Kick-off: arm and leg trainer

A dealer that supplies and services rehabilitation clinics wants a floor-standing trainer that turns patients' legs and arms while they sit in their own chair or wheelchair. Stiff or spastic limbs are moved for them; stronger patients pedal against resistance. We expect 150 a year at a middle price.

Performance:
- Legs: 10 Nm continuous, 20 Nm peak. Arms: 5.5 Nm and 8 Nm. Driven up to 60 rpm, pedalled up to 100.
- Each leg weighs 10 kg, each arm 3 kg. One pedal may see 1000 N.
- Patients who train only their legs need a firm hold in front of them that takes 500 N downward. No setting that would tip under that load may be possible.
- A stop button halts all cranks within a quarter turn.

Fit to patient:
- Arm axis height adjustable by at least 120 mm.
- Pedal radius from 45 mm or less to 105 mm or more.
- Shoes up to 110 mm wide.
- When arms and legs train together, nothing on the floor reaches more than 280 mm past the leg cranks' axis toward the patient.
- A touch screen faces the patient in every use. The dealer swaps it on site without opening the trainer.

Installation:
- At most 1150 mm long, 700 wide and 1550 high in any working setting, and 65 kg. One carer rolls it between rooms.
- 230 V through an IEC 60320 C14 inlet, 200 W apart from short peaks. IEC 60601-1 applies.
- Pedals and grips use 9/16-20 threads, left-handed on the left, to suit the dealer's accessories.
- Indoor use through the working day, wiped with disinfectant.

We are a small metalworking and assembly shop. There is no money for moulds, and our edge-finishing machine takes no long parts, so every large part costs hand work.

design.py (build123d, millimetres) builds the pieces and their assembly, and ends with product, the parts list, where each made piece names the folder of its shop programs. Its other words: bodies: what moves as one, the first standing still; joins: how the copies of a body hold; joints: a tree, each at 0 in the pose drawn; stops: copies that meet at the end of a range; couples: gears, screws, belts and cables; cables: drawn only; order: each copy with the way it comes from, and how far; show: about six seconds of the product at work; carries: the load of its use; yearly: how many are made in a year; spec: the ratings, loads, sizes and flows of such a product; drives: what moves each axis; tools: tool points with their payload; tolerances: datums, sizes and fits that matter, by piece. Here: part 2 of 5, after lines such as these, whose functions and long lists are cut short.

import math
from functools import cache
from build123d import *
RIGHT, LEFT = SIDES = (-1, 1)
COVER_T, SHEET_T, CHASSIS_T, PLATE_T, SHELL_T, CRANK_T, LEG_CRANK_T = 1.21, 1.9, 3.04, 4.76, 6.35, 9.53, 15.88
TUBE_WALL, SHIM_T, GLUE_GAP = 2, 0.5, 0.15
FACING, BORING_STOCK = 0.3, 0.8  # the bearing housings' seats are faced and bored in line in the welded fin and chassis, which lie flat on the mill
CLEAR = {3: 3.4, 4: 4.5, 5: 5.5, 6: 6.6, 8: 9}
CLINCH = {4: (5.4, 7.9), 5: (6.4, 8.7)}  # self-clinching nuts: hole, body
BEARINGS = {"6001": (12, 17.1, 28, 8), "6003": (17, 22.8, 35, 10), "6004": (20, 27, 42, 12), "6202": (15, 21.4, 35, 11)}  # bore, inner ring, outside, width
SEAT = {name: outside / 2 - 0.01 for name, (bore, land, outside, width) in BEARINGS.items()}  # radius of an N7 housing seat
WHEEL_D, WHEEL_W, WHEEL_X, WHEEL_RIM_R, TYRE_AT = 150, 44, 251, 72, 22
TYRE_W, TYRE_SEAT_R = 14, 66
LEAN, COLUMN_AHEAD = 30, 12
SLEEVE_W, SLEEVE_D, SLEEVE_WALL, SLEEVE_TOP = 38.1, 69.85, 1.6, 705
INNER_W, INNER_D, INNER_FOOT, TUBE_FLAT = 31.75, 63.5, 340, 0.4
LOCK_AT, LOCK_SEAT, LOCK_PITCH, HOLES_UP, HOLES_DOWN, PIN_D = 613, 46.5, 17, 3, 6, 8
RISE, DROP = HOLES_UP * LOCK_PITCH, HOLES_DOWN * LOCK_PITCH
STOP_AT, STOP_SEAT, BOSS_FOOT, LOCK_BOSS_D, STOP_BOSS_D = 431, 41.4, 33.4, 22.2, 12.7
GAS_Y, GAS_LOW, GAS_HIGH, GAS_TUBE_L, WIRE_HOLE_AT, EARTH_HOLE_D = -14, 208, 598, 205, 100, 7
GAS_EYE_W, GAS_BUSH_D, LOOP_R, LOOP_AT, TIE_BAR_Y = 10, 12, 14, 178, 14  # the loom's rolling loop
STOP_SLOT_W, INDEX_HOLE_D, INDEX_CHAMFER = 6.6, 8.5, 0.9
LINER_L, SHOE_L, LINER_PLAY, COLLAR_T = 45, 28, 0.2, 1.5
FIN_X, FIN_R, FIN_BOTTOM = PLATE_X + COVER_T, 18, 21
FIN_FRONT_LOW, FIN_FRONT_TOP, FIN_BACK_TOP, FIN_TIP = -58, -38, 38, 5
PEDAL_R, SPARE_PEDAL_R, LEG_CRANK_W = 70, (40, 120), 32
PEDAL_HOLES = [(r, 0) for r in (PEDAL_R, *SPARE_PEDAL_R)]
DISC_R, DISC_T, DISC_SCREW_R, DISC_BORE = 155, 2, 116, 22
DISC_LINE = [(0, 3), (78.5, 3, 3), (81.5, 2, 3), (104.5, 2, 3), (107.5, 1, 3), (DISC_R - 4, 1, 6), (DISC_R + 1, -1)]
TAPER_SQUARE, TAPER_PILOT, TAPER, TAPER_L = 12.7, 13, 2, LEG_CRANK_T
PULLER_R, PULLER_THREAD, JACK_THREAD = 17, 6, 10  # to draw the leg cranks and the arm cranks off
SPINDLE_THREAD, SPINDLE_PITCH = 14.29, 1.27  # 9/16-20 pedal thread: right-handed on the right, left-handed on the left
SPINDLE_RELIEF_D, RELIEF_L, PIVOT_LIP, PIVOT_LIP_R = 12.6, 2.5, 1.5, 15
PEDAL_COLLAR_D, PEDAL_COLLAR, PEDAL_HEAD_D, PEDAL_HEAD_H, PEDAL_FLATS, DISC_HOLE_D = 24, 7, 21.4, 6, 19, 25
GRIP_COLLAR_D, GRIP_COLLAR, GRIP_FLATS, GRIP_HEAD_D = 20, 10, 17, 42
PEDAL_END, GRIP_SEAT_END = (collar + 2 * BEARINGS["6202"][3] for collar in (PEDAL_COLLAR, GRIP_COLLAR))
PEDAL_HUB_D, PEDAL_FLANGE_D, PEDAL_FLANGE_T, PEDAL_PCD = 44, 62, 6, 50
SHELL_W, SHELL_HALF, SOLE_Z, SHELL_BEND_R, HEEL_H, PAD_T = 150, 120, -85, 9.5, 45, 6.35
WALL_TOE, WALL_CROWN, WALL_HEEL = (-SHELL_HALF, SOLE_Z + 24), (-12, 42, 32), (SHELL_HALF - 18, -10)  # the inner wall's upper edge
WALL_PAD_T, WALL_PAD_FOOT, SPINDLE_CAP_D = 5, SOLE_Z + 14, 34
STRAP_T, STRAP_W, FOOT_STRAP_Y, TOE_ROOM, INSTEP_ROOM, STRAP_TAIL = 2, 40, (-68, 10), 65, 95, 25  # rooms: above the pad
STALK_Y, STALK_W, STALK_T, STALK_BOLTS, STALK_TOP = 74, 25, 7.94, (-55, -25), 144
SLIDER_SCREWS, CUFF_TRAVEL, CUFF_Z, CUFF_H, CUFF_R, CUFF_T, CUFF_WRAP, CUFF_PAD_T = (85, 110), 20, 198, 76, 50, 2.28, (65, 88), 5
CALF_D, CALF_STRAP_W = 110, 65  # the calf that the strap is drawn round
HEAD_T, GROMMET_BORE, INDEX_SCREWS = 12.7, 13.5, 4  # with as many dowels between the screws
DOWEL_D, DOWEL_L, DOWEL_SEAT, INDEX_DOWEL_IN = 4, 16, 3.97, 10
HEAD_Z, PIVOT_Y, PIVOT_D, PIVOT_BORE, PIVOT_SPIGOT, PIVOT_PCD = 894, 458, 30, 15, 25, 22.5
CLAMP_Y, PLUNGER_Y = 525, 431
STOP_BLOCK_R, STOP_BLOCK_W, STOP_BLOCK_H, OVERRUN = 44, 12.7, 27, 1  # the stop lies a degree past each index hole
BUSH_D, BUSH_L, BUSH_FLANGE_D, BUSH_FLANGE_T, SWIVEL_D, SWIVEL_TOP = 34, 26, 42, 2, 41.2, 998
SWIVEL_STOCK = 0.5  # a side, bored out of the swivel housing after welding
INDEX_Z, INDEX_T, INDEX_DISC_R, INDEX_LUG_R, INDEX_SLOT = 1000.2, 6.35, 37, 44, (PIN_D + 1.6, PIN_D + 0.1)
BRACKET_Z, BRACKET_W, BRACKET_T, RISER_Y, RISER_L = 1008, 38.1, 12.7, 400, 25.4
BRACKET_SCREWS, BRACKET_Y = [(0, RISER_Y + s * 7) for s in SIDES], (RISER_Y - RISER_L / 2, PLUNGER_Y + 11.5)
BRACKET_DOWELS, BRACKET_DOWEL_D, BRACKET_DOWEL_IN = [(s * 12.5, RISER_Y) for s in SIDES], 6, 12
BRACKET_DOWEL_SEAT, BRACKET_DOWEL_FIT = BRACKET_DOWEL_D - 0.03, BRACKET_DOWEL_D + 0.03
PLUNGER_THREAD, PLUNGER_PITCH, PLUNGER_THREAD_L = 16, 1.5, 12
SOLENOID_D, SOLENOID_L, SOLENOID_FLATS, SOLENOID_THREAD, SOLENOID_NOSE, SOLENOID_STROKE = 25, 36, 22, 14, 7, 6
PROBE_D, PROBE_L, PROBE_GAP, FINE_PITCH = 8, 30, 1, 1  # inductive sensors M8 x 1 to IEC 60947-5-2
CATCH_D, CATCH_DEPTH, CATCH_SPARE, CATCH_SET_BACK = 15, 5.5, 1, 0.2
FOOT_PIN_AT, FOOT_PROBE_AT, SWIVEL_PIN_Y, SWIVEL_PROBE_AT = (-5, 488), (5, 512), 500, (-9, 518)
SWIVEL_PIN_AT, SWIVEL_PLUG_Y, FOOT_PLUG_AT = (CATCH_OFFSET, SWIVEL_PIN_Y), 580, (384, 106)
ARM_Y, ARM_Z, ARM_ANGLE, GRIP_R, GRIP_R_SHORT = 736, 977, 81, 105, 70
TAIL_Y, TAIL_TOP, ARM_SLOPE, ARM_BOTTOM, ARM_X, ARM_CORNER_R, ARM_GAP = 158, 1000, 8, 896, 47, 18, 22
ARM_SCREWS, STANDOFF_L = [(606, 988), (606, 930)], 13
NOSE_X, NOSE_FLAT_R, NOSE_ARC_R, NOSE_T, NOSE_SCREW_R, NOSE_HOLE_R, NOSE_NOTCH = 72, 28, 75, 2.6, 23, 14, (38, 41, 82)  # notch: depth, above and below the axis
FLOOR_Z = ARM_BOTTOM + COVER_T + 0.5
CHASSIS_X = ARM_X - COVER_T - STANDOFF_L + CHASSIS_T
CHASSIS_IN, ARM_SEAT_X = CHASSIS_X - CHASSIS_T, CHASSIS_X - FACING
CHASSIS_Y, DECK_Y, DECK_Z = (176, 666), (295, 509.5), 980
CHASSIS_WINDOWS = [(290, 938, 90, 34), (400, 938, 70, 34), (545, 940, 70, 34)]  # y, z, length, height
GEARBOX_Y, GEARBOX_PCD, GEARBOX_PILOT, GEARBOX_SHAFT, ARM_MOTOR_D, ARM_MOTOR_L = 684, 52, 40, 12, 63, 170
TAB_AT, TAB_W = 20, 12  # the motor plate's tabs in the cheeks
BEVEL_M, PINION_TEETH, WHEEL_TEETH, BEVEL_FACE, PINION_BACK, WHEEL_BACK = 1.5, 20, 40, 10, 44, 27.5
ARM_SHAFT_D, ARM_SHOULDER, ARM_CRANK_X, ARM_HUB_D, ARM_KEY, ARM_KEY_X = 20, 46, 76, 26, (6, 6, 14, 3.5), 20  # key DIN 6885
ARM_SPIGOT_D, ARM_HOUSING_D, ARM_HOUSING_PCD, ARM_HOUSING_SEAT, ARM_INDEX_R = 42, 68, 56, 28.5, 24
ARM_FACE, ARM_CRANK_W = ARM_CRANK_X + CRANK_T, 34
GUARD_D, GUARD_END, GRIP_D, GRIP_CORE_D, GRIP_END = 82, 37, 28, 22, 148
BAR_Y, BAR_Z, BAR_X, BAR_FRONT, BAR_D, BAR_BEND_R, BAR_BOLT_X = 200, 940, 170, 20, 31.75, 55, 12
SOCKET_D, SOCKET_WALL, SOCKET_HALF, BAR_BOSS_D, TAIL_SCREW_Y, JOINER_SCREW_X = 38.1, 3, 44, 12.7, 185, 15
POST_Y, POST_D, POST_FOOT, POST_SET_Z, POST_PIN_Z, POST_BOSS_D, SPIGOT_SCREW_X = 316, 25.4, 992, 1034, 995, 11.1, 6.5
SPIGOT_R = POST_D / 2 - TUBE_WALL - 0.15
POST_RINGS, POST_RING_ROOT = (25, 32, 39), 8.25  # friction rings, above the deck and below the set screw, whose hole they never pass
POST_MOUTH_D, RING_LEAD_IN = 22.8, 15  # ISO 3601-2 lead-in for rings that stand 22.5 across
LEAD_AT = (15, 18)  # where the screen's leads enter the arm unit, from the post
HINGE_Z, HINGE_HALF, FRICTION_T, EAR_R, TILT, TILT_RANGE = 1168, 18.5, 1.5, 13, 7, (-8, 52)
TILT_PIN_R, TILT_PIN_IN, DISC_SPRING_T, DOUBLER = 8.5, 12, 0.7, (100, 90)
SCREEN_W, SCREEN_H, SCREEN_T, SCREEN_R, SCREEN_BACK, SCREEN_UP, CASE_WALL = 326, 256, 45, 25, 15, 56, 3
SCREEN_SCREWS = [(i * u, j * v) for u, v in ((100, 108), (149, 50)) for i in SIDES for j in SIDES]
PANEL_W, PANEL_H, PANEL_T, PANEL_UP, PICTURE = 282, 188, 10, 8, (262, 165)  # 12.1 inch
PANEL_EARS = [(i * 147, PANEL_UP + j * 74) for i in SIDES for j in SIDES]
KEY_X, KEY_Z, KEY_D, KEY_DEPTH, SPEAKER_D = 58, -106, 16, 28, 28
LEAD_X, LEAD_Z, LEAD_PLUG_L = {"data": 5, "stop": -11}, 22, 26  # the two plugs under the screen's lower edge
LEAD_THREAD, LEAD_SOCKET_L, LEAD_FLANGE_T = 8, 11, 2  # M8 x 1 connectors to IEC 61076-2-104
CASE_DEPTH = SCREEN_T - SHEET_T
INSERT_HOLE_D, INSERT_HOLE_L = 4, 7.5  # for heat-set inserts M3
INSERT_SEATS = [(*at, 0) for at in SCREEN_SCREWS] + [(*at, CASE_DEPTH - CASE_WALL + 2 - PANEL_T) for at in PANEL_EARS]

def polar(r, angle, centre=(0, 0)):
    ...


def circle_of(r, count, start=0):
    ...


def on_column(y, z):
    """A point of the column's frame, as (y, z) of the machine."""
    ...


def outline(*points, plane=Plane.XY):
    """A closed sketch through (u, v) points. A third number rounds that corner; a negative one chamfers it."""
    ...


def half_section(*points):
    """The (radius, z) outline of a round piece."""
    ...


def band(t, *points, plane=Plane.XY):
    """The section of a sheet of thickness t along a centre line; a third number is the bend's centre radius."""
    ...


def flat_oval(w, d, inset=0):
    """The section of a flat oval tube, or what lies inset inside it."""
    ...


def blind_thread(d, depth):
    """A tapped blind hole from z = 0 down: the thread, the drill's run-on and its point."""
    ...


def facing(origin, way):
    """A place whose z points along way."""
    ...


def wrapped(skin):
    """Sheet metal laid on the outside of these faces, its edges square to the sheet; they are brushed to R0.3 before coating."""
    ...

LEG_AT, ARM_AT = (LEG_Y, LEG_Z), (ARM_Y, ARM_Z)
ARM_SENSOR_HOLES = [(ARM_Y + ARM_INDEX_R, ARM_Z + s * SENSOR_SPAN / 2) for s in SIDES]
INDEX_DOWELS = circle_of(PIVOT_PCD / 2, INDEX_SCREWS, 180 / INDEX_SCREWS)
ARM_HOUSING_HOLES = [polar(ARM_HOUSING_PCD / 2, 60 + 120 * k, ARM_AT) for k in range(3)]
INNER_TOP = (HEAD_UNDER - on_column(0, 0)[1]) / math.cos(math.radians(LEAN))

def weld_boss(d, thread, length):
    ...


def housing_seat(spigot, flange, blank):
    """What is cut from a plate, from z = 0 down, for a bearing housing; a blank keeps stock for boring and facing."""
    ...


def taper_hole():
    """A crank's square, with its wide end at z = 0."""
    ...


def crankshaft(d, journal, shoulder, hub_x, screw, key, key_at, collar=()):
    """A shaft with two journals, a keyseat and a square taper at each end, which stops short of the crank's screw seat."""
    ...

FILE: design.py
def make_leg_crank():
    """The crank lies behind the disc."""
    with BuildPart() as p:
        with BuildSketch():
            Circle(24)
            SlotCenterPoint((SPARE_PEDAL_R[1] / 2, 0), (0, 0), LEG_CRANK_W)
            with PolarLocations(DISC_SCREW_R / 2, 3, 90, 270):
                SlotCenterToCenter(DISC_SCREW_R, 11)
        extrude(amount=LEG_CRANK_T)
        add(taper_hole(), mode=Mode.SUBTRACT)
        with Locations(*PEDAL_HOLES):
            Hole(SPINDLE_THREAD / 2)
        with Locations(*circle_of(PULLER_R, 2, 90)):
            Hole(PULLER_THREAD / 2)
        with Locations(*[(x, y, LEG_CRANK_T) for x, y in circle_of(DISC_SCREW_R, 4)[1:]]):
            add(blind_thread(4, 8), mode=Mode.SUBTRACT)
    return p.part


def make_left_leg_crank():
    """Tapped left-handed."""
    return make_leg_crank()


def make_crank_disc():
    with BuildPart() as p:
        revolve(band(DISC_T, *DISC_LINE, plane=Plane.XZ), Axis.Z)
        Cylinder(DISC_R, 20, mode=Mode.INTERSECT)
        Hole(DISC_BORE / 2)
        with Locations(*PEDAL_HOLES):
            Hole(DISC_HOLE_D / 2)
        with Locations(*circle_of(DISC_SCREW_R, 4)[1:]):
            Hole(CLEAR[4] / 2)
    return p.part


def threaded_end(crank_t, shoulder):
    """A spindle's outline from its tip, through the crank and the thread's rounded relief, to a shoulder."""
    r, root = SPINDLE_THREAD / 2, SPINDLE_RELIEF_D / 2
    return [(0, -crank_t), (r, -crank_t, -0.9), (r, shoulder - RELIEF_L), (root, shoulder - RELIEF_L + r - root, 1), (root, shoulder, 1)]


def make_pedal_spindle(mark=()):
    """A shoulder bolt, driven by a socket from inside the foot shell, under a cap. At 40 Nm it clamps inner rings and collar to the crank."""
    head, top = PEDAL_HEAD_D / 2, PEDAL_END + PEDAL_HEAD_H
    with BuildPart() as p:
        revolve(half_section(*threaded_end(LEG_CRANK_T, RELIEF_L), (7.5, RELIEF_L), (7.5, PEDAL_END), (head, PEDAL_END), *mark, (head, top, -0.8), (0, top)), Axis.Z)
        with BuildSketch():
            RegularPolygon(PEDAL_FLATS / 2, 6, major_radius=False)
        extrude(amount=top, both=True, mode=Mode.INTERSECT)
    return p.part


def left_hand_mark(r, z):
    """The groove that tells a left-handed thread."""
    return [(r, z - 0.5), (r - 0.5, z - 0.5), (r - 0.5, z + 0.5), (r, z + 0.5)]


def make_left_pedal_spindle():
    return make_pedal_spindle(left_hand_mark(PEDAL_HEAD_D / 2, PEDAL_END + PEDAL_HEAD_H / 2))


def make_pedal_collar():
    """Pressed on the spindle, so that a pedal comes off in one piece to change the crank's radius.."""
    with BuildPart() as p:
        revolve(half_section((7.48, 0, -0.3), (PEDAL_COLLAR_D / 2, 0, -0.3), (PEDAL_COLLAR_D / 2, PEDAL_COLLAR, -1.3), (7.48, PEDAL_COLLAR, -0.5)), Axis.Z)
    return p.part


def make_grip_spindle(mark=()):
    """A spanner reaches its flats between crank and guard.."""
    collar, end = GRIP_COLLAR_D / 2, GRIP_SEAT_END - 0.3
    with BuildPart() as p:
        revolve(half_section(*threaded_end(CRANK_T, 0), (collar, 0), *mark, (collar, GRIP_COLLAR, -0.3), (7.5, GRIP_COLLAR), (7.5, end, -0.5), (0, end)), Axis.Z)
        with Locations(*[(0, s * (GRIP_FLATS / 2 + 5), 0) for s in SIDES]):
            Box(2 * collar, 10, GRIP_COLLAR, align=(Align.CENTER, Align.CENTER, Align.MIN), mode=Mode.SUBTRACT)
        with Locations((0, 0, end)):
            add(blind_thread(6, 12), mode=Mode.SUBTRACT)
    return p.part


def make_left_grip_spindle():
    return make_grip_spindle(left_hand_mark(GRIP_COLLAR_D / 2, GRIP_COLLAR / 2))


def make_pedal_hub():
    r, lip, neck = PEDAL_HUB_D / 2, PEDAL_COLLAR - PIVOT_LIP, PEDAL_END - PEDAL_FLANGE_T
    with BuildPart() as p:
        revolve(half_section((PIVOT_LIP_R, lip), (r, lip, -1), (r, neck), (PEDAL_FLANGE_D / 2, neck, -0.5), (PEDAL_FLANGE_D / 2, PEDAL_END), (17.5, PEDAL_END, -0.5),
                             (17.5, PEDAL_COLLAR), (PIVOT_LIP_R, PEDAL_COLLAR)), Axis.Z)
        with Locations(*[(x, y, PEDAL_END) for x, y in circle_of(PEDAL_PCD / 2, 3, 90)]):
            Hole(5 / 2, PEDAL_FLANGE_T)
    return p.part


# ---------------------------------------------------------------- foot shells and calf guides

def make_left_foot_shell():
    t, under, r = SHELL_T, SOLE_Z - SHELL_T, SHELL_BEND_R + SHELL_T / 2
    zone, heel = SHELL_BEND_R + t, WALL_HEEL[0]
    with BuildPart() as p:
        extrude(band(t, (t / 2, 45), (t / 2, SOLE_Z - t / 2, r), (SHELL_W - t / 2, SOLE_Z - t / 2, r), (SHELL_W - t / 2, SOLE_Z + 52), plane=Plane.XZ.offset(SHELL_HALF)), SHELL_HALF + heel, dir=(0, 1, 0))
        extrude(outline(WALL_TOE, WALL_CROWN, WALL_HEEL, (heel, 60), (-SHELL_HALF, 60), plane=Plane.YZ), t, dir=(1, 0, 0), mode=Mode.SUBTRACT)
        extrude(outline((-SHELL_HALF, SOLE_Z + 20), (-35, SOLE_Z + 24, 20), (0, SOLE_Z + 51, 20), (heel, SOLE_Z + 51), (heel, 0), (-SHELL_HALF, 0), plane=Plane.YZ.offset(SHELL_W)), t, dir=(-1, 0, 0), mode=Mode.SUBTRACT)
        extrude(band(t, (heel, SOLE_Z - t / 2), (SHELL_HALF - t / 2, SOLE_Z - t / 2, r), (SHELL_HALF - t / 2, SOLE_Z + HEEL_H), plane=Plane.YZ.offset(SHELL_W / 2)), SHELL_W / 2 - zone - 3, both=True)
        fillet(p.edges().filter_by(Axis.Y).filter_by(lambda e: e.center().Y > heel and abs(e.center().Z - SOLE_Z - HEEL_H) < 0.01), 12)
        with Locations(*[(x, y, under) for x in (0, SHELL_W) for y in FOOT_STRAP_Y]):
            Box(2 * zone + 6, STRAP_W + 2, 2 * zone + 6, mode=Mode.SUBTRACT)  # strap windows through the bends
        with BuildSketch(Plane.YZ):
            Circle(PIVOT_LIP_R)
            with Locations(*[(STALK_Y, z) for z in STALK_BOLTS]):
                Circle(5 / 2)
        extrude(amount=t, mode=Mode.SUBTRACT)
        with Locations(*[facing((t, *at), (1, 0, 0)) for at in circle_of(PEDAL_PCD / 2, 3, 90)]):
            CounterSinkHole(CLEAR[5] / 2, 5.7, t, counter_sink_angle=90)
    return p.part


def make_right_foot_shell():
    with BuildPart() as p:
        add(make_left_foot_shell())
        mirror(about=Plane.YZ, mode=Mode.REPLACE)
    return p.part


def make_sole_pad():
    with BuildPart() as p:
        with BuildSketch():
            with Locations((0, -7)):
                RectangleRounded(SHELL_W - 33, 2 * SHELL_HALF - 18, 10)
        extrude(amount=PAD_T)
    return p.part


def make_wall_pad():
    """Lines the wall that the foot is strapped against, and covers its screws.."""
    with BuildPart() as p:
        with BuildSketch(Plane.YZ):
            add(outline((WALL_TOE[0], WALL_PAD_FOOT), (WALL_HEEL[0], WALL_PAD_FOOT), WALL_HEEL, WALL_CROWN, WALL_TOE))
            offset(amount=-1)
            Circle(SPINDLE_CAP_D / 2 + 0.5, mode=Mode.SUBTRACT)
        extrude(amount=WALL_PAD_T / 2, both=True)
    return p.part


def foot_strap(room, r):
    """Hook-and-loop webbing, +x outward: under the sole, up through both windows and lapped over the foot; its spare length hangs outside."""
    x, low, top, layer = SHELL_W / 2 - SHELL_T - STRAP_T / 2, SOLE_Z - SHELL_T - STRAP_T / 2, SOLE_Z + PAD_T + room + STRAP_T / 2, STRAP_T + 0.1
    inner, tail = WALL_PAD_T - x, SHELL_W / 2 + layer
    with BuildPart() as p:
        extrude(band(STRAP_T, (inner + layer, SOLE_Z + 15), (inner + layer, top, r - layer), (x, top, r), (x, low, 5), (inner, low, 5), (inner, top + layer, r), (tail, top + layer, r),
                     (tail, SOLE_Z - STRAP_TAIL), plane=Plane.XZ), STRAP_W / 2, both=True)
        fillet(p.edges().filter_by(Axis.X).group_by(Axis.Z)[0], 12)
    return p.part


def make_foot_strap():
    return foot_strap(TOE_ROOM, 34)


def make_instep_strap():
    return foot_strap(INSTEP_ROOM, 48)


def make_stalk():
    """Stalk, slider and cuff are aluminium and the tread is solid rubber, so that an empty shell hangs near its working slope."""
    low, high = STALK_BOLTS[0] - 12, STALK_TOP
    with BuildPart() as p:
        with BuildSketch(Plane.YZ):
            with Locations((0, (low + high) / 2)):
                RectangleRounded(STALK_W, high - low, 6)
            with Locations((0, sum(SLIDER_SCREWS) / 2)):
                SlotCenterToCenter(SLIDER_SCREWS[1] - SLIDER_SCREWS[0] + 2 * CUFF_TRAVEL - 0.6, 5.6, rotation=90, mode=Mode.SUBTRACT)
            with Locations(*[(0, z) for z in STALK_BOLTS]):
                Circle(CLEAR[5] / 2, mode=Mode.SUBTRACT)
        extrude(amount=STALK_T / 2, both=True)
    return p.part


def make_cuff_slider():
    low, high = SLIDER_SCREWS[0] - 12, CUFF_Z + CUFF_H / 2 - 8
    with BuildPart() as p:
        with BuildSketch(Plane.YZ):
            with Locations((0, (low + high) / 2)):
                RectangleRounded(STALK_W, high - low, 6)
            with Locations(*[(0, z) for z in SLIDER_SCREWS]):
                Circle(5 / 2, mode=Mode.SUBTRACT)
        extrude(amount=STALK_T / 2, both=True)
    return p.part


def cuff_sheet(r, t, high, corner, beyond=0):
    """A layer of the cuff with inside radius r: a flat web, a front and a rear wing, and round corners."""
    with BuildPart() as p:
        with Locations((CUFF_R - r, 0, 0)):
            Box(t, STALK_W, high, align=(Align.MAX, Align.CENTER, Align.CENTER))
        for side, wrap in zip(SIDES, CUFF_WRAP):
            with BuildSketch():
                with Locations((CUFF_R, side * STALK_W / 2)):
                    Circle(r + t)
                    Circle(r, mode=Mode.SUBTRACT)
                    add(outline((0, 0), *[polar(3 * r, 180 - side * (wrap + beyond) * k / 2) for k in range(3)]), mode=Mode.INTERSECT)
            extrude(amount=high / 2, both=True)
        fillet(p.edges().filter_by(GeomType.LINE).filter_by(lambda e: abs(e.length - t) < 0.01 and abs(e.center().Y) > STALK_W), corner)
    return p.part


def make_cuff():
    """Open to the outside; the slider is welded to its back."""
    return cuff_sheet(CUFF_R, CUFF_T, CUFF_H, corner=12)


def make_cuff_pad():
    """Lines the whole cuff and stands over its rims."""
    return cuff_sheet(CUFF_R - CUFF_PAD_T, CUFF_PAD_T, CUFF_H + 4, corner=8, beyond=2)


def make_calf_strap():
    """Hook-and-loop band round slider, cuff and calf: wide where it lies on the leg, lapped over the whole outer side, with a tab to pull."""
    layer, r = STRAP_T + 0.1, CUFF_R + CUFF_T + STRAP_T / 2
    bar, x, y = -CUFF_T - STALK_T - STRAP_T / 2, CUFF_PAD_T + CALF_D + STRAP_T / 2, STALK_W / 2 + r
    with BuildPart() as p:
        extrude(band(STRAP_T, (CUFF_R - 5, layer - y), (x, layer - y, r - layer), (x, y, r), (bar, y, r), (bar, -y, r), (x + layer, -y, r), (x + layer, y + layer, r + layer),
                     (CUFF_R, y + layer, 8), polar(22, 125, (CUFF_R, y + layer))), CALF_STRAP_W / 2, both=True)
        for s in SIDES:
            extrude(outline((bar - 5, s * STRAP_W / 2), (bar + r, s * STRAP_W / 2), (x - r, s * CALF_STRAP_W / 2), (bar - 5, s * CALF_STRAP_W / 2), plane=Plane.XZ), y + layer / 2, both=True, mode=Mode.SUBTRACT)
    return p.part


# ---------------------------------------------------------------- column and swivel

def make_inner_column():
    with BuildPart() as p:
        with Locations((0, 0, INNER_FOOT)):
            add(extrude(flat_oval(INNER_W, INNER_D), INNER_TOP - INNER_FOOT + 30, mode=Mode.PRIVATE))
        extrude(flat_oval(INNER_W, INNER_D, TUBE_WALL), INNER_TOP + 30, mode=Mode.SUBTRACT)
        split(bisect_by=Plane((0, 0, INNER_TOP), z_dir=(0, *polar(1, 90 + LEAN))), keep=Keep.BOTTOM)
        with BuildSketch(Plane((0, INNER_D / 2 - INDEX_CHAMFER, 0), (-1, 0, 0), (0, 1, 0))) as index:  # index holes and stop slot
            with Locations(*[(0, LOCK_AT + k * LOCK_PITCH) for k in range(-HOLES_UP, HOLES_DOWN + 1)]):
                Circle(INDEX_HOLE_D / 2)
            with Locations((0, STOP_AT + (DROP - RISE) / 2)):
                SlotCenterToCenter(RISE + DROP - 0.4, STOP_SLOT_W, rotation=90)
        extrude(amount=-10, mode=Mode.SUBTRACT)
        extrude(index.sketch, 2 * INDEX_CHAMFER, taper=-45, mode=Mode.SUBTRACT)
        with Locations(facing((0, GAS_Y, GAS_HIGH), (1, 0, 0))):
            Hole(PIN_D / 2)
    return p.part


def make_top_liner():
    """Guides the inner column; its collar is the dark rim that closes the fin."""
    x, front = FIN_X - 1.5, FIN_FRONT_TOP + 1.5
    with BuildPart() as p:
        extrude(flat_oval(SLEEVE_W, SLEEVE_D, SLEEVE_WALL + GLUE_GAP), -LINER_L)
        extrude(outline((-x, FIN_BACK_TOP, 2), (-x, front, FIN_R - 1.5), (x, front, FIN_R - 1.5), (x, FIN_BACK_TOP, 2)), COLLAR_T, dir=(0, 0, 1))
        extrude(flat_oval(INNER_W, INNER_D, -LINER_PLAY), LINER_L, both=True, mode=Mode.SUBTRACT)
    return p.part

def make_foot_liner():
    with BuildPart() as p:
        extrude(flat_oval(SLEEVE_W, SLEEVE_D, SLEEVE_WALL + LINER_PLAY), SHOE_L)
        extrude(flat_oval(SLEEVE_W, SLEEVE_D, SLEEVE_WALL + LINER_PLAY), -8)
        extrude(flat_oval(INNER_W, INNER_D, -GLUE_GAP), SHOE_L, mode=Mode.SUBTRACT)
        extrude(flat_oval(INNER_W, INNER_D, TUBE_WALL), -8, mode=Mode.SUBTRACT)
        with Locations((0, TIE_BAR_Y, -8)):
            Box(INNER_W - TUBE_WALL, 4, 6, align=(Align.CENTER, Align.CENTER, Align.MIN))  # the loom is tied to this bar
    return p.part


def make_head_plate():
    """Caps the inner column; its lug takes the clamp knob."""
    r = CATCH_D / 2
    catch = turned((0, 0), (r, 0), (r, -CATCH_DEPTH), (0, -CATCH_DEPTH - 0.6 * r))
    with BuildPart() as p:
        with BuildSketch():
            with Locations((0, on_column(0, INNER_TOP)[0] - PIVOT_Y)):
                SlotOverall(80, 38, rotation=90)
            with Locations((0, (CLAMP_Y - PIVOT_Y) / 2)):
                SlotCenterToCenter(CLAMP_Y - PIVOT_Y, 24, rotation=90)
        extrude(amount=HEAD_T)
        Hole(PIVOT_SPIGOT / 2)
        with Locations((0, CLAMP_Y - PIVOT_Y)):
            Hole(10 / 2)
        with Locations((0, SWIVEL_PIN_Y - PIVOT_Y, HEAD_T)):
            add(catch, mode=Mode.SUBTRACT)  # for the swivel's lock pin
    return p.part


def make_pivot():
    r, spigot, top = PIVOT_D / 2 - 0.05, PIVOT_SPIGOT / 2 - 0.05, INDEX_Z - HEAD_Z
    with BuildPart() as p:
        revolve(half_section((PIVOT_BORE / 2, -8, -0.5), (spigot, -8, -0.5), (spigot, 0), (r, 0), (r, top, -0.6), (PIVOT_BORE / 2, top, -0.5)), Axis.Z)
        with Locations(*[(x, y, top) for x, y in circle_of(PIVOT_PCD / 2, INDEX_SCREWS)]):
            add(blind_thread(4, 11), mode=Mode.SUBTRACT)
        with Locations(*[(x, y, top) for x, y in INDEX_DOWELS]):
            CounterBoreHole(DOWEL_D / 2 - 0.1, DOWEL_SEAT / 2, INDEX_DOWEL_IN, INDEX_DOWEL_IN + 1)
    return p.part


def make_index_disc(blank=False):
    """Keeps the arm unit on its pivot."""
    with BuildPart() as p:
        with BuildSketch():
            Circle(INDEX_LUG_R)
            with Locations((STOP_BLOCK_W / 2 + INDEX_LUG_R * math.radians(OVERRUN), 0)):
                Rectangle(100, 100, align=(Align.MAX, Align.CENTER), mode=Mode.SUBTRACT)
            Circle(INDEX_DISC_R)
            Circle(PIVOT_BORE / 2, mode=Mode.SUBTRACT)
            if not blank:
                with PolarLocations(PIVOT_Y - PLUNGER_Y, 2, 90):
                    SlotOverall(*INDEX_SLOT, mode=Mode.SUBTRACT)
        extrude(amount=INDEX_T)
        with Locations(*INDEX_DOWELS):
            Hole(DOWEL_SEAT / 2)
        with Locations(*circle_of(PIVOT_PCD / 2, INDEX_SCREWS)):
            Hole(4.2 / 2)
    return p.part


def make_swivel_housing(blank=False):
    """Floor and deck are welded round the bushes' seats, so a blank keeps stock in its bore, which is finished in the welded chassis."""
    top, stock = SWIVEL_TOP - HEAD_Z - BUSH_FLANGE_T, SWIVEL_STOCK if blank else 0
    bore, lead_in = BUSH_D / 2 - stock, 0.5 + stock
    with BuildPart() as p:
        revolve(half_section((bore, 0, -lead_in), (SWIVEL_D / 2, 0, -0.5), (SWIVEL_D / 2, top, -0.5), (bore, top, -lead_in)), Axis.Z)
    return p.part


def make_stop_block():
    with BuildPart() as p:
        Box(STOP_BLOCK_W, STOP_BLOCK_W, STOP_BLOCK_H, align=(Align.CENTER, Align.CENTER, Align.MIN))
    return p.part


def make_plunger_riser():
    seat, core, depth = BRACKET_DOWEL_SEAT / 2, BRACKET_DOWEL_D / 2 - 0.1, BRACKET_DOWEL_IN + 0.5
    dowel_hole = turned((0, 0), (seat, 0), (seat, -depth), (core, -depth), (core, -depth - 0.5), (0, -depth - 0.5 - 0.6 * core))
    with BuildPart() as p:
        with Locations((0, RISER_Y, 0)):
            Box(BRACKET_W, RISER_L, BRACKET_Z - DECK_Z, align=(Align.CENTER, Align.CENTER, Align.MAX))
        with Locations(*BRACKET_SCREWS):
            add(blind_thread(5, 10), mode=Mode.SUBTRACT)
        with Locations(*BRACKET_DOWELS):
            add(dowel_hole, mode=Mode.SUBTRACT)
    return p.part


def make_plunger_bracket():
    """Two dowels lock it to the riser: 200 N across the handlebar is 3.2 kN at the pin and 4.3 kN, or 150 MPa of shear, on each.."""
    with BuildPart() as p:
        with Locations((0, BRACKET_Y[0], 0)):
            Box(BRACKET_W, BRACKET_Y[1] - BRACKET_Y[0], BRACKET_T, align=(Align.CENTER, Align.MIN, Align.MIN))
        with Locations((0, PLUNGER_Y)):
            Hole(PLUNGER_THREAD / 2)
        with Locations(*BRACKET_SCREWS):
            Hole(CLEAR[5] / 2)
        with Locations(*BRACKET_DOWELS):
            Hole(BRACKET_DOWEL_FIT / 2)
    return p.part


# ---------------------------------------------------------------- arm unit

def make_chassis_floor():
    with BuildPart() as p:
        with BuildSketch():
            with Locations((0, sum(CHASSIS_Y) / 2)):
                Rectangle(2 * CHASSIS_IN, CHASSIS_Y[1] - CHASSIS_Y[0])
            with Locations((0, PIVOT_Y)):
                Circle(SWIVEL_D / 2 + 0.1, mode=Mode.SUBTRACT)
            with Locations((0, TAIL_SCREW_Y)):
                Circle(CLEAR[4] / 2, mode=Mode.SUBTRACT)
            with Locations((0, BAR_Y), (0, POST_Y)):
                SlotCenterToCenter(2 * BAR_BOLT_X, 12, mode=Mode.SUBTRACT)  # driver slots
        extrude(amount=PLATE_T)
        for at, d in ((SWIVEL_PIN_AT, SOLENOID_THREAD), (SWIVEL_PROBE_AT, PROBE_D)):
            with Locations(at):
                Hole(d / 2)
    return p.part


def cheek(side, sensor_hole, blank):
    """A side of the arm unit's chassis."""
    (tail, nose), foot = CHASSIS_Y, FLOOR_Z + 2
    with BuildPart() as p:
        with BuildSketch(Plane.YZ):
            add(outline((tail, foot), (nose, foot), (nose, foot + 12, 4), (ARM_Y - 20, ARM_Z - 38, 20), (ARM_Y + 38, ARM_Z - 38, 36), (ARM_Y + 38, ARM_Z + 38, 36), (655, ARM_Z + 38, 20),
                        (DECK_Y[1] + 60, DECK_Z + 4, 20), (DECK_Y[0], DECK_Z + 4, 20), (tail, BAR_Z + 27, 10)))
            with Locations(*[(GEARBOX_Y + PLATE_T / 2, ARM_Z + s * TAB_AT) for s in SIDES]):
                Rectangle(PLATE_T + 0.2, TAB_W + 0.2, mode=Mode.SUBTRACT)
            with Locations((BAR_Y, BAR_Z)):
                Circle(SOCKET_D / 2 + 0.1, mode=Mode.SUBTRACT)
            for y, z, length, width in CHASSIS_WINDOWS:
                with Locations((y, z)):
                    SlotOverall(length, width, mode=Mode.SUBTRACT)
        extrude(amount=CHASSIS_T)
        for holes, d in ((ARM_HOUSING_HOLES, CLINCH[5][0]), (ARM_SCREWS, 7.1), (ARM_SENSOR_HOLES, sensor_hole)):
            with Locations(*[facing((CHASSIS_T, *at), (1, 0, 0)) for at in holes]):
                Hole(d / 2)
        with Locations(facing((max(0, side * CHASSIS_T), *ARM_AT), (side, 0, 0))):
            add(housing_seat(ARM_SPIGOT_D, ARM_HOUSING_D, blank), mode=Mode.SUBTRACT)
    return p.part


def make_right_cheek(blank=False):
    """With driver holes for the index switch."""
    return cheek(RIGHT, 6, blank)


def make_left_cheek(blank=False):
    """With the index switch's threads."""
    return cheek(LEFT, 3, blank)


def make_deck():
    with BuildPart() as p:
        with BuildSketch():
            with Locations((0, sum(DECK_Y) / 2)):
                Rectangle(2 * CHASSIS_IN, DECK_Y[1] - DECK_Y[0])
            with Locations((0, PIVOT_Y)):
                Circle(SWIVEL_D / 2 + 0.1, mode=Mode.SUBTRACT)
            with Locations(*[(s * SPIGOT_SCREW_X, POST_Y) for s in SIDES]):
                Circle(CLEAR[5] / 2, mode=Mode.SUBTRACT)
        extrude(amount=PLATE_T)
    return p.part


def make_motor_plate(blank=False):
    """Tabs square it to the cheeks. Its pilot is bored before welding, and is the datum of their seats. Open at the top, so that the gearmotor's shaft drops in.."""
    with BuildPart() as p:
        with BuildSketch():
            Rectangle(2 * CHASSIS_IN, 64)
            with GridLocations(1, 2 * TAB_AT, 1, 2):
                Rectangle(2 * CHASSIS_X - 1, TAB_W)
            Circle(GEARBOX_PILOT / 2 + (-BORING_STOCK if blank else 0.01), mode=Mode.SUBTRACT)
            Rectangle(GEARBOX_SHAFT + 5, 40, align=(Align.CENTER, Align.MIN), mode=Mode.SUBTRACT)
            with Locations(*circle_of(GEARBOX_PCD / 2, 4, 45)):
                Circle(CLEAR[5] / 2, mode=Mode.SUBTRACT)
        extrude(amount=PLATE_T)
    return p.part


def make_bar_socket():
    with BuildPart() as p:
        with BuildSketch(Plane.YZ):
            Circle(SOCKET_D / 2)
            Circle(SOCKET_D / 2 - SOCKET_WALL, mode=Mode.SUBTRACT)
        extrude(amount=SOCKET_HALF, both=True)
        for way, d in ((1, BAR_BOSS_D + 0.2), (-1, CLEAR[6])):
            with Locations(*[facing((s * BAR_BOLT_X, 0, way * SOCKET_D / 2), (0, 0, way)) for s in SIDES]):
                Hole(d / 2, 6)
    return p.part


def make_bar_boss():
    return weld_boss(BAR_BOSS_D, 6, 10)


def make_arm_shaft():
    r = ARM_SHAFT_D / 2
    return crankshaft(ARM_SHAFT_D, 17, ARM_SHOULDER - SHIM_T, ARM_CRANK_X - TAPER_L, 6, ARM_KEY, ARM_KEY_X, [(r, WHEEL_BACK), (r + 2.5, WHEEL_BACK), (r + 2.5, WHEEL_BACK + 3), (r, WHEEL_BACK + 3)])


def make_arm_housing():
    top, seat, r = NOSE_X - NOSE_T - ARM_SEAT_X, ARM_SHOULDER - ARM_SEAT_X, ARM_HOUSING_D / 2
    with BuildPart() as p:
        revolve(half_section((18, -2.6, -0.5), (ARM_SPIGOT_D / 2, -2.6, -0.5), (ARM_SPIGOT_D / 2, 0), (r, 0), (r, top, -0.5), (14, top), (14, seat + 10), (SEAT["6003"], seat + 10), (SEAT["6003"], seat), (18, seat - 1.5)), Axis.Z)
        with Locations(*[(x, y, top) for x, y in circle_of(ARM_HOUSING_PCD / 2, 3, 60)]):
            CounterBoreHole(CLEAR[5] / 2, 4.7, top - ARM_HOUSING_SEAT)
        with Locations(*[(x, y, top) for x, y in circle_of(NOSE_SCREW_R, 3)]):
            add(blind_thread(4, 8), mode=Mode.SUBTRACT)
    return p.part


def nose_body(inset):
    """Half of the nose as a solid, or what lies inset inside its skin."""
    r, top = NOSE_FLAT_R + NOSE_ARC_R - inset, NOSE_X - inset
    with BuildPart() as p:
        revolve(half_section((0, -20), (r, -20), (r, top, NOSE_ARC_R - inset), (0, top)), Axis.Z)
        split(bisect_by=Plane.XY)
    return p.part


def make_left_nose():
    """x points to the patient and y up; the chassis enters through the notch."""
    depth, above, below = NOSE_NOTCH
    with BuildPart() as p:
        add(nose_body(0))
        add(nose_body(NOSE_T), mode=Mode.SUBTRACT)
        split(bisect_by=Plane.XY.offset(0.2))  # the seam
        with Locations((-20, -below, 0)):
            Box(100, above + below, depth, align=(Align.MAX, Align.MIN, Align.MIN), mode=Mode.SUBTRACT)
        with Locations((0, 0, NOSE_X)):
            Hole(NOSE_HOLE_R, 5)
            with Locations(*circle_of(NOSE_SCREW_R, 3)):
                Hole(CLEAR[4] / 2, 5)
    return p.part


def make_right_nose():
    with BuildPart() as p:
        add(make_left_nose())
        mirror(about=Plane.XZ, mode=Mode.REPLACE)
    return p.part


def arm_ridge(y):
    return TAIL_TOP + (y - TAIL_Y) * math.tan(math.radians(ARM_SLOPE))


COLLAR_TOP = Pos(0, POST_Y, arm_ridge(POST_Y) + 1.8) * Rot(ARM_SLOPE, 0, 0)


@cache
def arm_body(inset):
    """The arm shell's outside as a solid, or what lies inset inside it: a round ridge that rises to the nose, flat sides, a level bottom."""
    x = ARM_X - inset
    with BuildPart() as p:
        with BuildSketch(Plane((0, TAIL_Y, TAIL_TOP), (-1, 0, 0), (0, *polar(1, ARM_SLOPE)))):
            with Locations((0, -inset - 150)):
                SlotOverall(300, 2 * x, rotation=90)
        extrude(amount=700, both=True)
        with BuildSketch(Plane.XZ.offset(-TAIL_Y + 20)):
            with Locations((0, ARM_BOTTOM + inset + 150)):
                RectangleRounded(2 * x, 300, ARM_CORNER_R - inset)
        extrude(amount=-(ARM_Y - TAIL_Y + 30), mode=Mode.INTERSECT)
    return p.part


def post_opening(grow):
    with BuildSketch() as sketch:
        Circle(POST_D / 2 + grow)
        with Locations((LEAD_AT[0] / 2, LEAD_AT[1] / 2)):
            SlotCenterToCenter(math.hypot(*LEAD_AT), 9 + 2 * grow, rotation=math.degrees(math.atan2(LEAD_AT[1], LEAD_AT[0])))
    return sketch.sketch


def make_arm_shell():
    """One rolled sheet that slides on from the tail; its front edge follows the nose."""
    with BuildPart() as shape:
        with Locations((0, TAIL_Y, ARM_Z)):
            Box(4 * ARM_X, ARM_Y - TAIL_Y - 15, 300, align=(Align.CENTER, Align.MIN, Align.CENTER))
        with Locations((0, ARM_Y, ARM_BOTTOM)):
            Box(2 * ARM_GAP, 2 * ARM_Y, 10, mode=Mode.SUBTRACT)  # the chassis floor closes this gap
        with Locations(*[facing((0, *ARM_AT), (s, 0, 0)) for s in SIDES]):
            add(nose_body(-0.7), mode=Mode.SUBTRACT)
        with BuildSketch(Plane.YZ):
            with Locations((BAR_Y, BAR_Z)):
                Circle(BAR_D / 2 + 0.8)
            with Locations(*ARM_SCREWS):
                Circle(CLEAR[4] / 2)
        extrude(amount=2 * ARM_X, both=True, mode=Mode.SUBTRACT)
        with BuildSketch(Plane.XY.offset(DECK_Z)):
            with Locations((0, POST_Y)):
                add(post_opening(2.6))
            with Locations((0, PLUNGER_Y)):
                Circle(9.2)
        extrude(amount=100, mode=Mode.SUBTRACT)
    return wrapped((arm_body(COVER_T).shell() & shape.part).faces())


def tail_section(inset, y):
    x, low, top, r = ARM_X - inset, ARM_BOTTOM + inset, TAIL_TOP - inset - 0.1, ARM_CORNER_R - inset
    return outline((-x, low, r), (x, low, r), (x, top, x), (-x, top, x), plane=Plane.XZ.offset(-y))


def make_tail_cap():
    floor = FLOOR_Z + PLATE_T
    with BuildPart() as p:
        extrude(tail_section(COVER_T + 0.25, TAIL_Y), 12, dir=(0, 1, 0))
        extrude(tail_section(COVER_T + 2.75, TAIL_Y + 3), 12, dir=(0, 1, 0), mode=Mode.SUBTRACT)
        with Locations((0, TAIL_Y + 2, floor)):
            Box(16, TAIL_SCREW_Y - TAIL_Y + 4, 9, align=(Align.CENTER, Align.MIN, Align.MIN))  # screw tab
        with Locations((0, TAIL_SCREW_Y, floor + 9)):
            Hole(5 / 2, 9)
    return p.part


def make_arm_crank():
    """Its screw passes through a larger thread, in which a bolt jacks the crank off the shaft's end."""
    with BuildPart() as p:
        with BuildSketch():
            with Locations((GRIP_R / 2, 0)):
                RectangleRounded(GRIP_R + ARM_CRANK_W, ARM_CRANK_W, 12)
        extrude(amount=CRANK_T)
        with Locations((0, 0, CRANK_T)):
            CounterSinkHole(JACK_THREAD / 2, 6.8, counter_sink_angle=90)
        with Locations((GRIP_R, 0), (GRIP_R_SHORT, 0)):
            Hole(SPINDLE_THREAD / 2)
    return p.part


def make_left_arm_crank():
    """Tapped left-handed."""
    return make_arm_crank()


def make_arm_crank_hub():
    """Welded behind the crank, on a mandrel through both."""
    with BuildPart() as p:
        revolve(half_section((0, 0), (ARM_HUB_D / 2, 0, -0.8), (ARM_HUB_D / 2, TAPER_L, -0.8), (0, TAPER_L)), Axis.Z)
        add(taper_hole(), mode=Mode.SUBTRACT)
    return p.part


def make_grip_guard():
    """Bonded over the core's head; its lip shuts the bearings in."""
    r, lip, bore = GUARD_D / 2, GRIP_COLLAR - PIVOT_LIP, GRIP_HEAD_D / 2 + 0.05
    with BuildPart() as p:
        revolve(half_section((PIVOT_LIP_R, lip), (r, lip, 3), (r, 26, 4), (23, GUARD_END), (bore, GUARD_END, -0.5), (bore, GRIP_COLLAR), (PIVOT_LIP_R, GRIP_COLLAR)), Axis.Z)
    return p.part


def make_grip_core():
    """Its head holds both bearings, so that the hand's load passes no joint.."""
    r, seat, floor = GRIP_CORE_D / 2, SEAT["6202"], GRIP_SEAT_END + 2.5
    with BuildPart() as p:
        revolve(half_section((seat, GRIP_COLLAR, -0.5), (GRIP_HEAD_D / 2, GRIP_COLLAR, -0.5), (GRIP_HEAD_D / 2, GUARD_END + 1, -0.5), (r, GUARD_END + 1), (r, GRIP_END - 12, -1), (7, GRIP_END - 12),
                             (7, floor), (14, floor), (14, GRIP_SEAT_END), (seat, GRIP_SEAT_END)), Axis.Z)
    return p.part


def make_handlebar_half():
    """Two like halves make the loop, so that each can be pushed into the socket."""
    with BuildPart() as p:
        with BuildLine():
            FilletPolyline((0.5, BAR_Y), (BAR_X, BAR_Y), (BAR_X, BAR_FRONT), (0, BAR_FRONT), radius=BAR_BEND_R)
        with BuildSketch(Plane.YZ.offset(0.5)):
            with Locations((BAR_Y, 0)):
                Circle(BAR_D / 2)
                Circle(BAR_D / 2 - TUBE_WALL, mode=Mode.SUBTRACT)
        sweep()
        with Locations((BAR_BOLT_X, BAR_Y)):
            Hole(6.2 / 2)
        with Locations(facing((JOINER_SCREW_X, BAR_FRONT + BAR_D / 2, 0), (0, 1, 0))):
            Hole(CLEAR[5] / 2, 5)
    return p.part


def make_bar_joiner():
    """A screw holds each half on it, so that the bar comes apart and the arm shell can slide off.."""
    r = BAR_D / 2 - TUBE_WALL - 0.15
    with BuildPart() as p:
        revolve(half_section((6, -30), (r, -30, -1), (r, 30, -1), (6, 30)), Axis.Z)
        with Locations(*[facing((r, 0, s * JOINER_SCREW_X), (1, 0, 0)) for s in SIDES]):
            Hole(5 / 2, r)
    return p.part


def make_bar_plug():
    """Fills the bar's end, so that its bolt clamps through solid metal.."""
    r = BAR_D / 2 - TUBE_WALL - GLUE_GAP
    with BuildPart() as p:
        revolve(half_section((0, 1), (r, 1, -0.5), (r, 2 * BAR_BOLT_X, -1), (0, 2 * BAR_BOLT_X)), Axis.Z)
        with Locations(facing((0, 0, BAR_BOLT_X), (1, 0, 0))):
            Hole(CLEAR[6] / 2)
    return p.part


def make_bar_collar():
    with BuildPart() as p:
        revolve(half_section((BAR_D / 2 + GLUE_GAP, 0), (21, 0), (21, 5, 2.5), (BAR_D / 2 + GLUE_GAP, 5, -0.5)), Axis.Z)
    return p.part


# ---------------------------------------------------------------- screen

def make_post_spigot():
    """Three dry O-rings, squeezed by a fifth, brake the post with 2 Nm."""
    r, seat, groove = SPIGOT_R, POST_FOOT - DECK_Z, POST_SET_Z - DECK_Z
    with BuildPart() as p:
        revolve(half_section((0, 0), (POST_D / 2 - 0.2, 0, -0.5), (POST_D / 2 - 0.2, seat), (r, seat), (r, 85, -1), (0, 85)), Axis.Z)
        for z, half in ((groove, 3.5), *[(z, 2) for z in POST_RINGS]):
            revolve(half_section((POST_RING_ROOT, z - half), (r, z - half), (r, z + half), (POST_RING_ROOT, z + half)), Axis.Z, mode=Mode.SUBTRACT)
        with Locations(*[facing((s * SPIGOT_SCREW_X, 0, 0), (0, 0, -1)) for s in SIDES]):
            add(blind_thread(5, 10), mode=Mode.SUBTRACT)
        with Locations(facing((0, 0, POST_PIN_Z - DECK_Z), (0, 1, 0))):
            Hole(4 / 2)
    return p.part


def make_post():
    """Half of its foot is cut back and runs on the spigot's pin. The foot is bored clear of the friction rings, and a cone above the step leads them in."""
    step, mouth, bore = 2 * (POST_PIN_Z - POST_FOOT), POST_MOUTH_D / 2, POST_D / 2 - TUBE_WALL
    cone = step + 0.5
    top = cone + (mouth - bore) / math.tan(math.radians(RING_LEAD_IN))
    with BuildPart() as p:
        with BuildSketch():
            Circle(POST_D / 2)
            Circle(POST_D / 2 - TUBE_WALL, mode=Mode.SUBTRACT)
        extrude(amount=HINGE_Z - POST_FOOT - 4)
        revolve(half_section((0, 0), (mouth, 0), (mouth, cone), (bore, top), (0, top)), Axis.Z, mode=Mode.SUBTRACT)
        with Locations((0, 0, HINGE_Z - POST_FOOT)):
            Cylinder(POST_D / 2, 2 * POST_D, rotation=(0, 90, 0), mode=Mode.SUBTRACT)
        with Locations((-2, 0, 0)):
            Box(POST_D, POST_D, step, align=(Align.MIN, Align.CENTER, Align.MIN), mode=Mode.SUBTRACT)
        with Locations(facing((0, -POST_D / 2, POST_SET_Z - POST_FOOT), (0, -1, 0))):
            Hole(POST_BOSS_D / 2 + 0.1, 6)
    return p.part


def make_post_boss():
    return weld_boss(POST_BOSS_D, 6, 6)


def make_hinge_boss():
    with BuildPart() as p:
        revolve(half_section((3.05, -HINGE_HALF), (POST_D / 2, -HINGE_HALF, -0.5), (POST_D / 2, HINGE_HALF, -0.5), (3.05, HINGE_HALF)), Axis.Z)
        with Locations(*[facing((0, -TILT_PIN_R, s * HINGE_HALF), (0, 0, s)) for s in SIDES]):
            CounterBoreHole(DOWEL_D / 2 - 0.1, DOWEL_SEAT / 2, TILT_PIN_IN, TILT_PIN_IN + 1)  # tilt stop pins
    return p.part


def make_friction_washer():
    """The stop pin keeps it from turning, so it rubs on the ear.."""
    with BuildPart() as p:
        with BuildSketch():
            Circle(POST_D / 2)
            Circle(3.1, mode=Mode.SUBTRACT)
            with Locations((TILT_PIN_R, 0)):
                Circle(DOWEL_D / 2 + 0.05, mode=Mode.SUBTRACT)
        extrude(amount=FRICTION_T)
    return p.part


def make_ear():
    with BuildPart() as p:
        with BuildSketch(Plane.YZ):
            Circle(EAR_R)
            Rectangle(SCREEN_BACK, 2 * EAR_R, align=(Align.MIN, Align.CENTER))
            Circle(3.1, mode=Mode.SUBTRACT)
            with BuildLine() as travel:
                CenterArc((0, 0), TILT_PIN_R, 181 - TILT - TILT_RANGE[1], TILT_RANGE[1] - TILT_RANGE[0] - 2)
            SlotArc(travel.edge(), DOWEL_D + 0.4, mode=Mode.SUBTRACT)
        extrude(amount=CHASSIS_T / 2, both=True)
    return p.part


def make_screen_back():
    with BuildPart() as p:
        with BuildSketch():
            RectangleRounded(SCREEN_W, SCREEN_H, SCREEN_R)
            with Locations(*SCREEN_SCREWS):
                Circle(CLEAR[3] / 2, mode=Mode.SUBTRACT)
        extrude(amount=SHEET_T)
    return p.part


def make_hinge_doubler():
    """Spreads the ears' load into the screen's back."""
    with BuildPart() as p:
        with BuildSketch():
            RectangleRounded(*DOUBLER, 20)
        extrude(amount=CHASSIS_T)
    return p.part


def make_screen_case():
    """z points to the patient."""
    inside = CASE_DEPTH - CASE_WALL
    with BuildPart() as p:
        with BuildSketch():
            RectangleRounded(SCREEN_W, SCREEN_H, SCREEN_R)
        extrude(amount=CASE_DEPTH)
        chamfer(p.edges().group_by(Axis.Z)[-1], 1.5)
        with BuildSketch():
            RectangleRounded(SCREEN_W - 2 * CASE_WALL, SCREEN_H - 2 * CASE_WALL, SCREEN_R - CASE_WALL)
        extrude(amount=inside, mode=Mode.SUBTRACT)
        with BuildSketch():
            for u, v in SCREEN_SCREWS:
                tie = Vector(math.copysign(SCREEN_W / 2 - 1.5, u), v) if abs(u) > PANEL_W / 2 else Vector(u, math.copysign(SCREEN_H / 2 - 1.5, v))
                with Locations((u, v)):
                    Circle(4.5)
                SlotCenterPoint((tie + Vector(u, v)) / 2, (u, v), 2)
        extrude(amount=inside)
        with BuildSketch(Plane.XY.offset(inside)):
            with Locations(*PANEL_EARS):
                Circle(4.5)
        extrude(amount=2 - PANEL_T)
        with Locations(*[facing(at, (0, 0, -1)) for at in INSERT_SEATS]):
            Hole(INSERT_HOLE_D / 2, INSERT_HOLE_L)
        with BuildSketch(Plane.XY.offset(inside)):
            with Locations((0, PANEL_UP)):
                RectangleRounded(*PICTURE, 3)
            with Locations(*[(s * KEY_X, KEY_Z) for s in SIDES]):
                Circle(KEY_D / 2 + 0.15)
            with Locations((0, KEY_Z)):
                with GridLocations(5, 1, 4, 1):
                    SlotOverall(15, 2.2, rotation=90)
        extrude(amount=CASE_WALL, mode=Mode.SUBTRACT)
        with BuildSketch(Plane.XZ.offset(SCREEN_H / 2)):
            with Locations(*[(x, LEAD_Z) for x in LEAD_X.values()]):
                Circle(LEAD_THREAD / 2 + 0.15)
        extrude(amount=-CASE_WALL, mode=Mode.SUBTRACT)
    return p.part


def make_post_collar():
    """Lines the opening for the post and the screen's leads; its top is z = 0."""
    post = COLLAR_TOP.inverse() * Pos(0, POST_Y, 0)
    with BuildPart() as p:
        with BuildSketch(Plane(post * Pos(0, 0, DECK_Z))):
            Circle(21)
            with Locations(LEAD_AT):
                Circle(10)
        extrude(amount=60)
        with Locations(COLLAR_TOP.inverse()):
            add(arm_body(-0.05), mode=Mode.SUBTRACT)
        with BuildSketch(Plane(post * Pos(0, 0, arm_ridge(POST_Y) - 8))):
            add(post_opening(2.2))
        extrude(amount=20)
        split(bisect_by=Plane.XY, keep=Keep.BOTTOM)
        with BuildSketch(Plane(post * Pos(0, 0, DECK_Z))):
            Circle(POST_D / 2 + 0.4)
            SlotCenterPoint((LEAD_AT[0] / 2, LEAD_AT[1] / 2), LEAD_AT, 8)  # open to the post's hole, through which the leads' plugs pass before the collar goes on
        extrude(amount=60, mode=Mode.SUBTRACT)
    return p.part


# ---------------------------------------------------------------- bought parts

def turned(*points):
    with BuildPart() as p:
        revolve(half_section(*points), Axis.Z)
    return p.part


def screw(d, length, head, key, top, socket):
    with BuildPart() as p:
        revolve(half_section((0, -length), (d / 2, -length, -0.1 * d), *head, (0, top)), Axis.Z)
        with BuildSketch(Plane.XY.offset(top)):
            RegularPolygon(key / 2, 6, major_radius=False)
        extrude(amount=-socket, mode=Mode.SUBTRACT)
    return p.part


@cache
def cap_screw(d, length):
    r, key = {4: (3.5, 3), 5: (4.25, 4), 6: (5, 5)}[d]
    return screw(d, length, [(d / 2, 0), (r, 0), (r, d, -0.1 * d)], key, d, 0.55 * d)


@cache
def button_screw(d, length):
    r, key = {3: (2.85, 2), 4: (3.8, 2.5), 5: (4.75, 3), 6: (5.25, 4), 8: (7, 5)}[d]
    return screw(d, length, [(d / 2, 0), (r, 0), (r, 0.08 * d), (0.8 * r, 0.38 * d, 0.5 * d), (0.62 * key, 0.55 * d)], key, 0.55 * d, 0.35 * d)


@cache
def flat_screw(d, length):
    return screw(d, length, [(d / 2, -0.62 * d), (1.12 * d, 0)], 0.6 * d, 0, 0.4 * d)


@cache
def set_screw(d, length):
    return screw(d, length, [(d / 2, 0)], d / 2, 0, 0.39 * length)


@cache
def ring(bore, outside, high, z=0):
    return turned((bore / 2, z), (outside / 2, z), (outside / 2, z + high), (bore / 2, z + high))


@cache
def dowel(d, length):
    return turned((0, 0), (d / 2, 0, -0.1 * d), (d / 2, length, -0.1 * d), (0, length))


@cache
def magnet(d, high):
    return turned((0, 0), (d / 2, 0, -0.2), (d / 2, high, -0.2), (0, high))


@cache
def inner_ring(name):
    bore, land, outside, width = BEARINGS[name]
    return turned((bore / 2, 0, -0.4), (land / 2, 0), (land / 2, width), (bore / 2, width, -0.4))


@cache
def outer_ring(name):
    bore, land, outside, width = BEARINGS[name]
    return turned((land / 2 + 0.3, 0), (outside / 2, 0, -0.4), (outside / 2, width, -0.4), (land / 2 + 0.3, width))

@cache
def lock_nut(d):
    flats, hexagon, high = {4: (7, 3.2, 5), 6: (10, 5.2, 7)}[d]
    with BuildPart() as p:
        with BuildSketch():
            RegularPolygon(flats / 2, 6, major_radius=False)
        extrude(amount=hexagon)
        Cylinder(0.46 * flats, high, align=(Align.CENTER, Align.CENTER, Align.MIN))
        Hole(d / 2)
    return p.part


@cache
def clinch_nut(d):
    shank, body = CLINCH[d]
    return turned((d / 2, -0.9), (shank / 2, -0.9), (shank / 2, 0), (body / 2, 0), (body / 2, 2), (d / 2, 2))


@cache
def o_ring(bore, cord):
    with BuildPart() as p:
        Torus((bore + cord) / 2, cord / 2)
    return p.part


def grommet(hole, groove):
    """The groove's top is z = 0."""
    bore, neck, lip = hole / 2 - 1.5, hole / 2 + 0.2, hole / 2 + 1.25
    return turned((bore, -groove - 1.5), (lip, -groove - 1.5, -1), (lip, -groove), (neck, -groove), (neck, 0), (lip, 0), (lip, 1.5, -1), (bore, 1.5))


def make_earth_stud():
    return turned((0, 0), (5, 0), (5, 2), (2, 2), (2, 10, -0.4), (0, 10))


def make_tyre():
    """Solid rubber, stretched 8% into a channel two thirds as deep as itself; its crown shows two ribs."""
    r, half, seat, crown, dip = WHEEL_D / 2, TYRE_W / 2, TYRE_SEAT_R - 0.3, 2.5, 0.7
    return turned((seat, -half, 1), (WHEEL_RIM_R, -half), (r, -crown, 1), (r, -dip), (r - dip, 0, 0.4), (r, dip), (r, crown, 1), (WHEEL_RIM_R, half), (seat, half, 1))


def make_spindle_cap():
    """Shuts the turning head of the pedal spindle in, below the wall pad's face. Its eight prongs spring in 0.4 and grip the hole."""
    r, rib = PIVOT_LIP_R - 0.3, PIVOT_LIP_R + 0.4
    with BuildPart() as p:
        revolve(half_section((0, 1.4), (r - 1, 1.4), (r - 1, -6), (r, -6), (rib, -5), (rib, -4.6), (r, -4.2), (r, 0), (SPINDLE_CAP_D / 2, 0), (SPINDLE_CAP_D / 2, 3, 2), (0, 3)), Axis.Z)
        with PolarLocations(r, 8):
            Box(6, 4, 6, align=(Align.CENTER, Align.CENTER, Align.MAX), mode=Mode.SUBTRACT)
    return p.part


def make_foot_knob():
    """Its tip is z = 0."""
    return turned((0, 0), (3, 0, -0.5), (3, 14), (7, 14), (7, 22), (16, 22, 3), (16, 34, 4), (0, 34))
